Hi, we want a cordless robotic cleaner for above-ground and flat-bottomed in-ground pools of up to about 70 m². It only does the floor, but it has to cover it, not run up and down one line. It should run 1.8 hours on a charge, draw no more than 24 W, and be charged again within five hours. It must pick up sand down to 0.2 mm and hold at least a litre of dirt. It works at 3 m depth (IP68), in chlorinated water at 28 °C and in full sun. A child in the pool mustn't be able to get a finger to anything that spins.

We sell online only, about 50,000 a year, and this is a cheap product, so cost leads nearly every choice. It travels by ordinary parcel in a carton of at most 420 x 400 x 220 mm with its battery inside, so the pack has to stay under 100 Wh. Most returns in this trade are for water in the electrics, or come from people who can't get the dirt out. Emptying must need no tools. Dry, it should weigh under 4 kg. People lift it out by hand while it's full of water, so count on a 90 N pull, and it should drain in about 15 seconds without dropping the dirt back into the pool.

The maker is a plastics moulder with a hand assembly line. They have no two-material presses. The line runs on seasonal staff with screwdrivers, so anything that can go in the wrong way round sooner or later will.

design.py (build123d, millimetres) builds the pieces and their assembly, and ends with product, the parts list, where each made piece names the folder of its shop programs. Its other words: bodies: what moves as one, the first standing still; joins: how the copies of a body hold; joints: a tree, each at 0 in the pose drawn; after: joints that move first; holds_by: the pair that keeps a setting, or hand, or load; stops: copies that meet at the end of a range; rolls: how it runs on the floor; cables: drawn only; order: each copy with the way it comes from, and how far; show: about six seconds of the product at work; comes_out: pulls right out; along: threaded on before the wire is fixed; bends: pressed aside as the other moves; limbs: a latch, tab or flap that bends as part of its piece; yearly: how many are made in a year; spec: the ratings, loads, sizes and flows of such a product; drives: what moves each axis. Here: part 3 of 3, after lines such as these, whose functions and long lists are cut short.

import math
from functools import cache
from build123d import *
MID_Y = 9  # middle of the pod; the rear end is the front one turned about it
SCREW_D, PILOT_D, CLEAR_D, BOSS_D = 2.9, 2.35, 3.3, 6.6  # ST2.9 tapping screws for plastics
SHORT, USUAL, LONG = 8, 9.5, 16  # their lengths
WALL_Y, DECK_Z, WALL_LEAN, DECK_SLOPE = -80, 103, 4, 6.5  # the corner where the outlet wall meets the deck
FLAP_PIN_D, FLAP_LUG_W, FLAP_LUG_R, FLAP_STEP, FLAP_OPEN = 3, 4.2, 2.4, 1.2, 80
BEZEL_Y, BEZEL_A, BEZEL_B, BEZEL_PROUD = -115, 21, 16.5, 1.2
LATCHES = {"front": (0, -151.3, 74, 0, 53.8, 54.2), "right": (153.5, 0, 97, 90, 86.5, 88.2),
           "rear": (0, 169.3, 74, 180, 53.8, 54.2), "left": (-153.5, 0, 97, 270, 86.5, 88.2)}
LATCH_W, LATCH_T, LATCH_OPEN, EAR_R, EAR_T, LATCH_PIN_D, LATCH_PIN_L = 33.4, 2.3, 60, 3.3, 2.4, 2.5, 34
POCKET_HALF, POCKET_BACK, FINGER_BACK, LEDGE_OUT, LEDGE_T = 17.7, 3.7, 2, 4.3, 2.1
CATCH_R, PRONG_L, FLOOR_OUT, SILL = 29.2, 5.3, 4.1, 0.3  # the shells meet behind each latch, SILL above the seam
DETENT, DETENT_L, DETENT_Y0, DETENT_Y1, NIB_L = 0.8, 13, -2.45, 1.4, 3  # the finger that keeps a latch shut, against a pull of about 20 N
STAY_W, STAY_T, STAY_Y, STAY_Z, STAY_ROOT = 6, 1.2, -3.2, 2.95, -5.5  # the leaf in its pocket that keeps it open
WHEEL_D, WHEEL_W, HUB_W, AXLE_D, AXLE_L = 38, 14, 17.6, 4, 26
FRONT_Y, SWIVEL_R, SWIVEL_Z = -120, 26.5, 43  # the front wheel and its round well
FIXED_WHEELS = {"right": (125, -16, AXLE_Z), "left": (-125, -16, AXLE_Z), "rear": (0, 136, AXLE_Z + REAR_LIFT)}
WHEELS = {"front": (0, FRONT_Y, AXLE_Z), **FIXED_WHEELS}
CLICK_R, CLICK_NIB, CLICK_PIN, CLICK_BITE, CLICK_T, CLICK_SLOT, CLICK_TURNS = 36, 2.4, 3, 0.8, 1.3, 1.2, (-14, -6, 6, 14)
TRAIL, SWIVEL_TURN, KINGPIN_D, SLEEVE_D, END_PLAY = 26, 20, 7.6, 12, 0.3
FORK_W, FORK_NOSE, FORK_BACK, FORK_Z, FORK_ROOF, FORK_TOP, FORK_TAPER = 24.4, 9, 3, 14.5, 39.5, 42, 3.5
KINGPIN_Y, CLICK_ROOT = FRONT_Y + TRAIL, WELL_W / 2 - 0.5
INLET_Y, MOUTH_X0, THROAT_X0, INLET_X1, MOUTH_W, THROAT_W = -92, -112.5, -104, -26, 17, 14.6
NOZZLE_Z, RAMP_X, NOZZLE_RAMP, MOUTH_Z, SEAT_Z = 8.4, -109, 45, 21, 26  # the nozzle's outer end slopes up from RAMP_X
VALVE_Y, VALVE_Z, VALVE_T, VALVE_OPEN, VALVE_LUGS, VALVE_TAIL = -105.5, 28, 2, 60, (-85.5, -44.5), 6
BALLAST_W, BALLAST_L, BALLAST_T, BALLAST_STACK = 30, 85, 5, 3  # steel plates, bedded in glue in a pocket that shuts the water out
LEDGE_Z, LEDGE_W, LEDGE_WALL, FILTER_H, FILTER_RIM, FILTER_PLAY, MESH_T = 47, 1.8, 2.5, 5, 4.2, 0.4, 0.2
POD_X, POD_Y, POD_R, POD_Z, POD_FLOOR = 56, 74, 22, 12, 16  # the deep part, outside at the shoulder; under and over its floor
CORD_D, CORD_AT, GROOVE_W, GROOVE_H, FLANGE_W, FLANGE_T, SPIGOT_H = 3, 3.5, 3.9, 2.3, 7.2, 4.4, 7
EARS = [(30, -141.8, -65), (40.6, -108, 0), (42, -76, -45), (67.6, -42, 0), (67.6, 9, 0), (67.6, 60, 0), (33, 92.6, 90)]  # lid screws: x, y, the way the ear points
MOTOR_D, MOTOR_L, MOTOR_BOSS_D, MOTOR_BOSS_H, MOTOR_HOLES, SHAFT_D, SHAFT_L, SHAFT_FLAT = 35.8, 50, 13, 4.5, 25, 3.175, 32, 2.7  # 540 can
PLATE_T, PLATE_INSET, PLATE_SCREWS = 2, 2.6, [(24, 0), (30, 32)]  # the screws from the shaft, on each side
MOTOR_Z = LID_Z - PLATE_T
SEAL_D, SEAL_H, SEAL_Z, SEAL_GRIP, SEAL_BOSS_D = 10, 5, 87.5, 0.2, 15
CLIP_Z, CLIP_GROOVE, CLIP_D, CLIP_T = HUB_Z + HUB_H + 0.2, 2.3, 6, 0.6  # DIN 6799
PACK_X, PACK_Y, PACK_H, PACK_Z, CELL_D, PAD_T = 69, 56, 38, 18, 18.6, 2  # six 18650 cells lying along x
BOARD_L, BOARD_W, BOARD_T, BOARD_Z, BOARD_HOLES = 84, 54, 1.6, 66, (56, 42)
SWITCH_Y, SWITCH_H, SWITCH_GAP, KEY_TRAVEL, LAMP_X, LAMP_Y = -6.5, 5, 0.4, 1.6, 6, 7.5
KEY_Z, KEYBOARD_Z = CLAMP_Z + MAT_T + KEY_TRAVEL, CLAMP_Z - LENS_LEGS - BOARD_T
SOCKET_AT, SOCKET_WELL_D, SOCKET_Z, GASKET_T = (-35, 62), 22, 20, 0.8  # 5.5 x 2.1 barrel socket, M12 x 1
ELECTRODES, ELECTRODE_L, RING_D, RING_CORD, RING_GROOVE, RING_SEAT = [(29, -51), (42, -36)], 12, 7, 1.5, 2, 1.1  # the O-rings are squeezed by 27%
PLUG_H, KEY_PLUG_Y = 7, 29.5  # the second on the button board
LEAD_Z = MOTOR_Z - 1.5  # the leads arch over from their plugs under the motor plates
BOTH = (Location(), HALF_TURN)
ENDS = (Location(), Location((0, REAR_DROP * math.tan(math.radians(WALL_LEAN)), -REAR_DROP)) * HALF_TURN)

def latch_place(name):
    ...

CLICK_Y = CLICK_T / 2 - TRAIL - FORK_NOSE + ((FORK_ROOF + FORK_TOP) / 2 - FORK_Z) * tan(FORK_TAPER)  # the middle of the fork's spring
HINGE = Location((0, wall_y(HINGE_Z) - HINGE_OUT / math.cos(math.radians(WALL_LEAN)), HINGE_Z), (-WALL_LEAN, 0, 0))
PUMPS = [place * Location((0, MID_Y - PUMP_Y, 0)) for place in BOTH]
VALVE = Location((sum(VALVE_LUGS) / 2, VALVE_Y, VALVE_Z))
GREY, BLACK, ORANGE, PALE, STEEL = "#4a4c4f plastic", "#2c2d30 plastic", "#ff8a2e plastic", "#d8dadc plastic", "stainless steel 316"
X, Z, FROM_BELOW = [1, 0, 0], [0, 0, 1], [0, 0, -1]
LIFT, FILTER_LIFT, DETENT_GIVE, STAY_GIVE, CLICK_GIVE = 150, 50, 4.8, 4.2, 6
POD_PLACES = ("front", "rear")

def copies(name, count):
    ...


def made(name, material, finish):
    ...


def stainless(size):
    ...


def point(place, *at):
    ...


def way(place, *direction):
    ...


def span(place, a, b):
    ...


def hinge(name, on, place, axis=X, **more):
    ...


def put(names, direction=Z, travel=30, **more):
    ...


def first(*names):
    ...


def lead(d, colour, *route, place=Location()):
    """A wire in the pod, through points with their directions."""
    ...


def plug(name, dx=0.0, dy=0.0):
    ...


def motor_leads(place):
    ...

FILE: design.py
def battery_lead(k, colour):
    dy, z = 2.5 * (k - 2), PACK_Z + PACK_H - CELL_D / 2 + 1.8 * (k - 2)
    return lead(1.5, colour, plug("battery", 0, dy), ((41.3, 18 + dy, LEAD_Z), (1, 0.2, 0)), ((47, 22 + dy, 70), (0, 0.2, -1)),
                ((45.5, 40, z + 3), (-0.2, 1, -0.3)), ((36, 47, z), (-1, 0, 0)), ((28, MID_Y + PACK_Y / 2 - 0.7, z), (0, -1, 0)))


def charger_lead(k, colour):
    dy = 2.5 * (k - 0.5)
    return lead(1.5, colour, plug("charger", 0, 2 * dy), ((-41.3, 18 + dy, LEAD_Z), (-1, 0.2, 0)), ((-47, 23 + dy, 70), (0, 0.5, -1)),
                ((-43, 53 + dy, 57 + dy), (0.4, 0.7, -0.6)), ((SOCKET_AT[0], SOCKET_AT[1] - 4 * (1 - k), SOCKET_Z - GASKET_T + 18), (0, 0, -1)))


def electrode_lead(k):
    (x, y), dy = ELECTRODES[k], 2 * k - 1
    return lead(1.2, "yellow", plug("water", 0, dy), ((41, -1 + dy, LEAD_Z), (1, -0.2, 0)), ((46.5, -6 + dy, 70), (0, -0.5, -1)),
                ((x / 2 + 22, y / 2 - 2, 46), (-0.2, -0.5, -1)), ((x, y + 10, POD_FLOOR + 0.5), (0, 0, -1)))


def button_lead(k, colour):
    d, mouth = k - 2, BEZEL_Y + KEY_PLUG_Y + 2.5
    return lead(0.8, colour, plug("button", 0, -2 * d), ((-40, 0.5 - 2 * d, LEAD_Z), (-1, -0.3, 0)), ((-46 + d, -18, 77), (0, -1, 0)),
                ((-38, -52, 74 + d), (0.7, -0.7, 0)), ((-11 - 0.4 * d, -65 - d, 75 + d), (1, -0.4, 0)), ((-1.25 * d, mouth, KEYBOARD_Z + BOARD_T + 2), (0, -1, 0)))


LATCH_JOINTS = [f"{name} latch" for name in LATCHES]
UNLATCHED = {name: LATCH_OPEN for name in LATCH_JOINTS}
LATCH_SPRINGS = {f"{name} {spring}": give for name in LATCHES for spring, give in (("detent", DETENT_GIVE), ("stay", STAY_GIVE))}
PLATES = copies("Ballast", 2 * BALLAST_STACK)
MOTOR_SCREW = "Motor screw, thread lock"
POD = ["Pod tub-1", "Pod seal-1", "Pod lid-1", "Button mat-1", "Lens-1", "Button board-1", "Battery-1", "Battery cradle-1", "Main board-1",
       "Charge socket-1", "Socket gasket-1", "Socket nut-1", "Socket cap-1", "Tether screw-1", "Filter gasket-1",
       *copies("Lid screw", 2 * len(EARS)), *copies("Plate screw", 4 * len(PLATE_SCREWS)),
       *(copy for name in ("Pump motor", "Motor plate", "Shaft seal", "Seal cap", "Pump duct", "Battery pad", "Cradle screw", "Water electrode",
                           "Electrode O-ring", "Solder tag", "Electrode nut") for copy in copies(name, 2)),
       *(copy for name in ("Hanger screw", MOTOR_SCREW, "Seal cap screw", "Duct screw", "Lens screw", "Board screw") for copy in copies(name, 4))]
MOTOR = "DC motor 540, brushed, 12 V, 2900 rpm at 40 mN m, 24 W, with suppression capacitors and a thermal protector"

product = {
    "name": "Cordless robotic pool cleaner",
    "yearly": 50000,
    "pieces": {
        **made("Upper shell", "ASA", GREY), **made("Lower shell", "ASA", BLACK), **made("Handle", "ASA", ORANGE), **made("Handle cover", "ASA", ORANGE),
        **made("Outlet flap", "ASA", ORANGE), **made("Latch", "acetal (POM)", BLACK), **made("Inlet flap", "acetal (POM)", BLACK),
        **made("Drain valve", "silicone", "black rubber"), **made("Wheel", "acetal (POM)", BLACK), **made("Steering fork", "acetal (POM)", BLACK),
        **made("Brush back", "PP", BLACK), **made("Ballast", "mild steel S235", "zinc steel"), **made("Ballast cover", "ASA", BLACK),
        **made("Filter frame", "PP-GF30", PALE), **made("Filter mesh", "fabric", "white fabric"), **made("Filter gasket", "foam", "black foam"),
        **made("Drain screen", "PP-GF30", PALE), **made("Drain mesh", "fabric", "white fabric"), **made("Pod tub", "ABS V0", BLACK), **made("Pod lid", "ABS V0", BLACK),
        **made("Button", "ASA", ORANGE), **made("Button mat", "silicone", "white rubber"), **made("Lens", "PC", "clear"),
        **made("Button board", "FR4", "green"), **made("Main board", "FR4", "green"),
        **made("Battery cradle", "ABS V0", BLACK), **made("Battery pad", "foam", "black foam"), **made("Socket cap", "silicone", "black rubber"),
        **made("Motor plate", "aluminium 5052-H32", "aluminium"), **made("Seal cap", "acetal (POM)", "white plastic"), **made("Impeller", "acetal (POM)", "white plastic"),
        **made("Pump duct", "ABS", BLACK),
        **{f"{name} screw": stainless(f"TAPPING {SCREW_D}x{USUAL}") for name in ("Fork", "Lid", "Hanger", "Plate", "Seal cap", "Duct", "Cradle", "Tether")},
        "Board screw": stainless(f"TAPPING {SCREW_D}x{SHORT}"),
        "Lens screw": stainless(f"TAPPING {SCREW_D}x{LONG}"), MOTOR_SCREW: stainless("ISO7045 M3x5"), "Impeller clip": stainless(f"DIN6799 {CLIP_GROOVE}"),
        "Fork washer": stainless("large washer ISO 7093 M3"),
        "Axle": stainless(f"ISO2338 {AXLE_D}x{AXLE_L}"), "Latch pin": stainless(f"ISO2338 {LATCH_PIN_D}x{LATCH_PIN_L}"),
        "Water electrode": {**stainless(f"large pan head screw DIN 921 M4x{ELECTRODE_L}"), "grams": 3.5,
                            "threads": [{"male": True, "d": 4, "pitch": 0.7, "from": [0, 0, 0], "to": [0, 0, -ELECTRODE_L]}]},
        "Electrode nut": stainless("ISO10511 M4"),
        "Electrode O-ring": {"bought": f"ORING {RING_D}x{RING_CORD}", "material": "rubber EPDM", "finish": "black rubber"},
        "Solder tag": {"bought": "solder tag M4", "material": "brass C260", "finish": "tin", "grams": 0.3},
        "Bristle strip": {"bought": "strip brush, nylon bristles, 120 x 14", "material": "PA6", "finish": "black plastic", "grams": 2},
        "Pod seal": {"bought": f"O-ring EPDM 50 Shore A, 204 x {CORD_D}", "material": "rubber EPDM", "finish": "black rubber", "grams": 5.5},
        "Shaft seal": {"bought": f"radial shaft seal NBR {SHAFT_D} x {SEAL_D} x {SEAL_H}, two lips, greased, stainless spring", "material": "rubber NBR", "finish": "black rubber",
                       "grams": 0.6},
        "Pump motor": {"bought": MOTOR, "material": "mild steel S235", "finish": "zinc steel", "grams": 158,
                       "threads": [{"male": False, "d": 3, "pitch": 0.5, "from": [x, 0, 0], "to": [x, 0, -4.5]} for x in (MOTOR_HOLES / 2, -MOTOR_HOLES / 2)]},
        "Motor shaft": {"bought": MOTOR, "material": STEEL, "finish": "stainless steel", "grams": 2.2},
        "Battery": {"bought": "lithium-ion pack 3S2P 18650, 11.1 V 4000 mAh 44 Wh, with protection board and thermistor", "finish": "#2a62b8 plastic", "grams": 300},
        "Charge socket": {"bought": "sealed DC panel socket 5.5 x 2.1, M12 x 1, 24 V 5 A", "material": "brass C360", "finish": "nickel", "grams": 7,
                          "threads": [{"male": True, "d": 12, "pitch": 1, "from": [0, 0, 0], "to": [0, 0, -14]}]},
        "Socket gasket": {"bought": "flat seal EPDM 12 x 15 x 1", "material": "rubber EPDM", "finish": "black rubber", "grams": 0.1},
        "Socket nut": {"bought": "panel nut M12 x 1", "material": "brass C360", "finish": "nickel", "grams": 2,
                       "threads": [{"male": False, "d": 12, "pitch": 1, "from": [0, 0, 0], "to": [0, 0, 4.3]}]},
    },
    "bodies": {
        "frame": ["Lower shell-1"],
        "cover": ["Upper shell-1", "Handle-1", "Handle cover-1", *copies("Latch pin", 4), *POD],
        "filter": ["Filter frame-1", "Filter mesh-1"],
        "steering": ["Steering fork-1", "Axle-1"],
        "button": ["Button-1"],
        **{f"{name} wheel": [f"Wheel-{k}"] for k, name in enumerate(WHEELS, 1)},
        **{name: [f"Latch-{k}"] for k, name in enumerate(LATCH_JOINTS, 1)},
        **{f"{name} pump": [f"Motor shaft-{k}", f"Impeller-{k}", f"Impeller clip-{k}"] for k, name in enumerate(POD_PLACES, 1)},
        **{f"{name} outlet": [f"Outlet flap-{k}"] for k, name in enumerate(POD_PLACES, 1)},
        **{f"{name} inlet": [f"Inlet flap-{k}"] for k, name in enumerate(POD_PLACES, 1)},
    },
    "joins": [
        ["Handle-1", "Upper shell-1", "snap"], ["Handle cover-1", "Handle-1", "glue"], ["Filter frame-1", "Filter mesh-1", "overmould"],
        ["Battery pad-1", "Battery-1", "glue"], ["Battery pad-2", "Battery-1", "glue"], ["Socket cap-1", "Pod tub-1", "press"], ["Axle-1", "Steering fork-1", "snap"],
        ["Filter gasket-1", "Pod tub-1", "glue"], *([plate, below, "glue"] for plate, below in zip(PLATES, ["Lower shell-1"] * 2 + PLATES)),
        *([f"Axle-{k}", "Lower shell-1", "snap"] for k in (2, 3, 4)),
        *([pin, "Upper shell-1", "snap"] for pin in copies("Latch pin", 4)),
        *(join for k in (1, 2) for join in (
            [f"Outlet flap-{k}", "Upper shell-1", "snap"], [f"Inlet flap-{k}", "Lower shell-1", "snap"], [f"Drain valve-{k}", f"Drain screen-{k}", "snap"],
            [f"Drain screen-{k}", f"Drain mesh-{k}", "overmould"], [f"Ballast cover-{k}", "Lower shell-1", "weld"],
            [f"Brush back-{k}", "Lower shell-1", "snap"], [f"Bristle strip-{k}", f"Brush back-{k}", "snap"], [f"Shaft seal-{k}", "Pod lid-1", "press"],
            [f"Impeller-{k}", f"Motor shaft-{k}", "press"], [f"Impeller clip-{k}", f"Motor shaft-{k}", "snap"])),
    ],
    "joints": [
        {"name": "lift", "type": "slide", "on": "frame", "moves": "cover", "at": [0, MID_Y, LEDGE_Z], "axis": Z, "range": [0, LIFT], "comes_out": True, "holds_by": "hand",
         "after": UNLATCHED},
        {"name": "filter", "type": "slide", "on": "frame", "moves": "filter", "at": [0, MID_Y, LEDGE_Z], "axis": Z, "range": [0, FILTER_LIFT], "comes_out": True,
         "holds_by": "hand", "after": {**UNLATCHED, "lift": LIFT}},
        {"name": "button", "type": "slide", "on": "cover", "moves": "button", "at": [0, BEZEL_Y + SWITCH_Y, KEY_Z], "axis": FROM_BELOW, "range": [0, KEY_TRAVEL],
         "holds_by": ["Button mat-1", "Button-1"]},  # the diaphragm lifts it again; the switch's own travel is left off
        hinge("steering", "frame", Pos(0, KINGPIN_Y, SWIVEL_Z), Z, range=[-SWIVEL_TURN, SWIVEL_TURN], holds_by="load", after={"steering click": CLICK_GIVE}),
        *(hinge(f"{name} wheel", "steering" if name == "front" else "frame", Pos(at)) for name, at in WHEELS.items()),
        # Shut, a latch is held by its detent behind the ledge; a pull at its foot cams the detent down and the stay back, and open it rests on the stay
        *(hinge(f"{name} latch", "cover", latch_place(name), (-1, 0, 0), range=[0, LATCH_OPEN], holds_by=[f"Latch-{k}", "Lower shell-1"],
                after={f"{name} detent": DETENT_GIVE, f"{name} stay": STAY_GIVE}) for k, name in enumerate(LATCHES, 1)),
        *(hinge(f"{name} pump", "cover", pump * Pos(0, 0, MOTOR_Z), FROM_BELOW) for name, pump in zip(POD_PLACES, PUMPS)),
        *(hinge(f"{name} outlet", "cover", end * HINGE, (-1, 0, 0), range=[0, FLAP_OPEN], holds_by="load") for name, end in zip(POD_PLACES, ENDS)),
        *(hinge(f"{name} inlet", "frame", place * VALVE, range=[0, VALVE_OPEN], holds_by="load") for name, place in zip(POD_PLACES, BOTH)),
    ],
    "limbs": [
        *({"name": f"{name} detent", "of": f"Latch-{k}", "box": [[-DETENT_L / 2, DETENT_Y0 - 0.5, -33], [DETENT_L / 2 + 0.5, FINGER_BACK, -28]],
           "at": point(latch_place(name), -DETENT_L / 2, -0.5, -CATCH_R - 1.3), "axis": way(latch_place(name), 0, 1, 0), "range": [0, DETENT_GIVE]} for k, name in enumerate(LATCHES, 1)),
        *({"name": f"{name} stay", "of": "Upper shell-1", "box": span(latch_place(name), (-STAY_W, STAY_Y - STAY_T, STAY_ROOT + 0.1), (STAY_W, STAY_Y + STAY_T, STAY_Z + 1)),
           "at": point(latch_place(name), 0, STAY_Y, STAY_ROOT), "axis": way(latch_place(name), -1, 0, 0), "range": [0, STAY_GIVE]} for name in LATCHES),
        {"name": "steering click", "of": "Steering fork-1", "box": span(Location(), (-CLICK_NIB - 1, -CLICK_R - CLICK_NIB, FORK_ROOF - 1), (CLICK_ROOT, CLICK_Y + CLICK_T, FORK_TOP + 1)),
         "at": point(Pos(0, KINGPIN_Y), CLICK_ROOT, CLICK_Y, FORK_TOP), "axis": FROM_BELOW, "range": [0, CLICK_GIVE]},
    ],
    "bends": [["Button mat-1", "Button-1"]],
    "stops": [
        {"joint": "button", "at": 0, "between": ["Button-1", "Pod lid-1"]}, {"joint": "button", "at": KEY_TRAVEL, "between": ["Button-1", "Button mat-1"]},
        {"joint": "lift", "at": 0, "between": ["Upper shell-1", "Lower shell-1"]}, {"joint": "filter", "at": 0, "between": ["Filter frame-1", "Lower shell-1"]},
        *({"joint": name, "at": 0, "between": [f"Latch-{k}", "Lower shell-1"]} for k, name in enumerate(LATCH_JOINTS, 1)),
        *({"joint": "steering", "at": turn, "between": ["Steering fork-1", "Lower shell-1"]} for turn in (-SWIVEL_TURN, SWIVEL_TURN)),
        *({"joint": f"{name} outlet", "at": at, "between": [f"Outlet flap-{k}", "Upper shell-1"]} for k, name in enumerate(POD_PLACES, 1) for at in (0, FLAP_OPEN)),
        *({"joint": f"{name} inlet", "at": at, "between": [f"Inlet flap-{k}", "Lower shell-1"]} for k, name in enumerate(POD_PLACES, 1) for at in (0, VALVE_OPEN)),
    ],
    "rolls": {"along": [0, -1, 0], "wheels": [[f"{name} wheel", f"Wheel-{k}"] for k, name in enumerate(WHEELS, 1)]},
    "drives": [{"joint": f"{name} pump", "by": [f"Pump motor-{k}", f"Motor shaft-{k}"], "rated": 0.04, "peak": 0.06, "speed": 15000} for k, name in enumerate(POD_PLACES, 1)],
    # Supply: the 11.1 V 4 Ah pack feeds the main board through a 4 A fuse and a main MOSFET, which the button closes and the controller holds; off, it draws about 1 uA.
    # Logic: a regulator gives 3.3 V, 30 mA, from the pack or from the charger.
    # Front and rear pump motor: one at a time, held to 2 A by PWM and to 3 A at a start, with the pack's output capped at 24 W; each has a low-side MOSFET, freewheel diode, shunt and two leads.
    # If that MOSFET fails, the main one still cuts the motor, and so does its own thermal protector.
    # On 11.1 V a pump turns at about 2500 rpm with 39 mN m, moves about 80 L/min and pushes with 2 N.
    # Pack: two leads a pole and the thermistor's. Socket: two leads from the 12.6 V 1.8 A charger, through a 3 A fuse and two MOSFETs back to back,
    # which the controller closes only for the right voltage and a pack between 0 and 45 C; the pumps stay off while it is plugged in.
    # Water electrodes: one lead each, to an input of the controller; out of water the pumps stop. Gyroscope: on the main board, by I2C.
    # Button board: five cores (3.3 V, ground, button, green, red); the button switches it on and off.
    # Each lead ends in a keyed plug; the plugs' housings and the controller's program are left off
    "cables": [
        *(cable for place in BOTH for cable in motor_leads(place)),
        *(battery_lead(k, colour) for k, colour in enumerate(("red", "red", "black", "black", "white"))),
        *(charger_lead(k, colour) for k, colour in enumerate(("black", "red"))),
        electrode_lead(0), electrode_lead(1),
        *(button_lead(k, colour) for k, colour in enumerate(("red", "black", "white", "green", "orange"))),
    ],
    "order": [
        # Left off as steps: the sleeve in which each shaft passes its greased seal, and plugging in the leads before the lid goes on
        *({"group": f"{name} motor", "steps": [first(f"Pump motor-{k}", f"Motor shaft-{k}"), put(f"Motor plate-{k}", travel=40),
                                               put(copies(MOTOR_SCREW, 4)[2 * k - 2:2 * k], travel=40)]} for k, name in enumerate(POD_PLACES, 1)),
        {"group": "lid", "steps": [
            first("Pod lid-1"), put(copies("Shaft seal", 2)), put(copies("Seal cap", 2)), put(copies("Seal cap screw", 4)),
            put("Button-1", FROM_BELOW), put("Button mat-1", FROM_BELOW), put("Lens-1", FROM_BELOW), put("Button board-1", FROM_BELOW),
            put(copies("Lens screw", 4), FROM_BELOW), *(put(f"@{name} motor", FROM_BELOW, 40) for name in POD_PLACES),
            put(copies("Plate screw", 4 * len(PLATE_SCREWS)), FROM_BELOW, 70)]},
        {"group": "pack", "steps": [first("Battery-1"), put("Battery pad-1", FROM_BELOW), put("Battery pad-2")]},
        {"group": "pod", "steps": [
            first("Pod tub-1"), put(copies("Electrode O-ring", 2), FROM_BELOW), put(copies("Water electrode", 2), FROM_BELOW), put(copies("Solder tag", 2), travel=75),
            put(copies("Electrode nut", 2), travel=75), put("Socket gasket-1", FROM_BELOW), put("Charge socket-1", FROM_BELOW), put("Socket nut-1", travel=75),
            put("Socket cap-1", FROM_BELOW), put("Tether screw-1", FROM_BELOW), put("Filter gasket-1", FROM_BELOW, 50), put("@pack", travel=75), put("Battery cradle-1", travel=70),
            put(copies("Cradle screw", 2), travel=75), put("Main board-1"), put(copies("Board screw", 4)), put("Pod seal-1"), put("@lid", travel=70),
            put(copies("Lid screw", 2 * len(EARS))), put(copies("Impeller", 2)),
            *(put(f"Impeller clip-{k}", way(pump, -1, 0, 0), 70) for k, pump in enumerate(PUMPS, 1)), put(copies("Pump duct", 2)), put(copies("Duct screw", 4), travel=65)]},
        {"group": "handle", "steps": [first("Handle-1"), put("Handle cover-1", [0, 1, 0])]},
        {"group": "cover", "steps": [
            first("Upper shell-1"), put("@pod", FROM_BELOW, 110), put(copies("Hanger screw", 4), FROM_BELOW, 90),
            *({"put": [f"Outlet flap-{k}"], "path": [way(end * HINGE, 0, 0, -6), way(end * HINGE, 0, -30, 0), [0, 0, 70]]} for k, end in enumerate(ENDS, 1)),
            put("@handle", travel=75)]},
        *({"group": f"{name} wheel", "steps": [first(f"Wheel-{k}"), put(f"Axle-{k}", X)]} for k, name in enumerate(WHEELS, 1)),
        {"group": "fork", "steps": [first("Steering fork-1"), put("@front wheel", FROM_BELOW)]},
        *({"group": f"{name} brush", "steps": [first(f"Brush back-{k}"), put(f"Bristle strip-{k}", FROM_BELOW)]} for k, name in enumerate(POD_PLACES, 1)),
        # The frames are moulded onto their meshes, not put on
        {"group": "filter", "steps": [first("Filter mesh-1"), put("Filter frame-1", FROM_BELOW)]},
        *({"group": f"{name} screen", "steps": [first(f"Drain mesh-{k}"), put(f"Drain screen-{k}", FROM_BELOW)]} for k, name in enumerate(POD_PLACES, 1)),
        *({"group": f"{name} latch", "steps": [first(f"Latch-{k}"), put(f"Latch pin-{k}", way(latch_place(name), *X), 40)]} for k, name in enumerate(LATCHES, 1)),
        first("Lower shell-1"), *(put(PLATES[k:k + 2], travel=85) for k in range(0, len(PLATES), 2)), put(copies("Ballast cover", 2), travel=85),
        *(put(f"@{name} screen", travel=85) for name in POD_PLACES),
        put(copies("Inlet flap", 2), travel=75), put(copies("Drain valve", 2), FROM_BELOW), *(put(f"@{name} wheel", FROM_BELOW, 45) for name in FIXED_WHEELS),
        put("@fork", FROM_BELOW, 50), put("Fork washer-1", FROM_BELOW), put("Fork screw-1", FROM_BELOW), *(put(f"@{name} brush", FROM_BELOW, 40) for name in POD_PLACES),
        put("@filter", travel=FILTER_LIFT), put("@cover", travel=100),
        *(put(f"@{name} latch", travel=60, turn={"at": point(latch_place(name), 0, 0, 0), "axis": way(latch_place(name), -1, 0, 0), "angle": LATCH_OPEN}) for name in LATCHES),
    ],
    "show": [
        {"move": {"steering click": CLICK_GIVE}, "seconds": 0.1},
        {"move": {"steering": SWIVEL_TURN / 2}, "seconds": 0.3},
        {"move": {"steering click": 0, "button": KEY_TRAVEL}, "seconds": 0.2},
        {"light": True, "move": {"button": 0, "front inlet": VALVE_OPEN, "rear inlet": VALVE_OPEN, "rear outlet": FLAP_OPEN, "rear pump": 360}, "seconds": 0.5},
        {"move": {"roll": 200, "rear pump": 2160}, "seconds": 1.2, "steady": True},
        {"move": {"rear outlet": 0, "front outlet": FLAP_OPEN, "front pump": 360}, "seconds": 0.5},
        {"move": {"roll": 0, "front pump": 2160}, "seconds": 1.2, "steady": True},
        {"move": {"front outlet": 0, "front inlet": 0, "rear inlet": 0}, "seconds": 0.4},
        {"move": LATCH_SPRINGS, "seconds": 0.1},
        {"move": UNLATCHED, "seconds": 0.5},
        {"move": dict.fromkeys(LATCH_SPRINGS, 0), "seconds": 0.1},
        {"move": {"lift": LIFT}, "seconds": 0.9},
        {"move": {"filter": FILTER_LIFT}, "seconds": 0.5},
    ],
    "spec": {
        "grams": 3400, "run_hours": 1.8,
        "size": [330, 342, 210],
        "volts": 11.1, "watts": 24, "ip": 68, "depth_m": 3,
        "loads": [{"on": "Handle-1", "newtons": 90, "way": Z}],  # lifted out of the pool, full of water
        # Both inlets feed whichever pump runs, through the filter's mesh; they are listed in pairs
        "flows": [{"of": "water", "bar": 0.02, "in": point(place, -60, INLET_Y, NOZZLE_Z + 4), "out": point(end, 0, WALL_Y + 3, 132),
                   "open": {f"{name} inlet": VALVE_OPEN, f"{name} outlet": FLAP_OPEN}, "bore": 8} for name, place, end in zip(POD_PLACES, BOTH, ENDS)],
    },
}
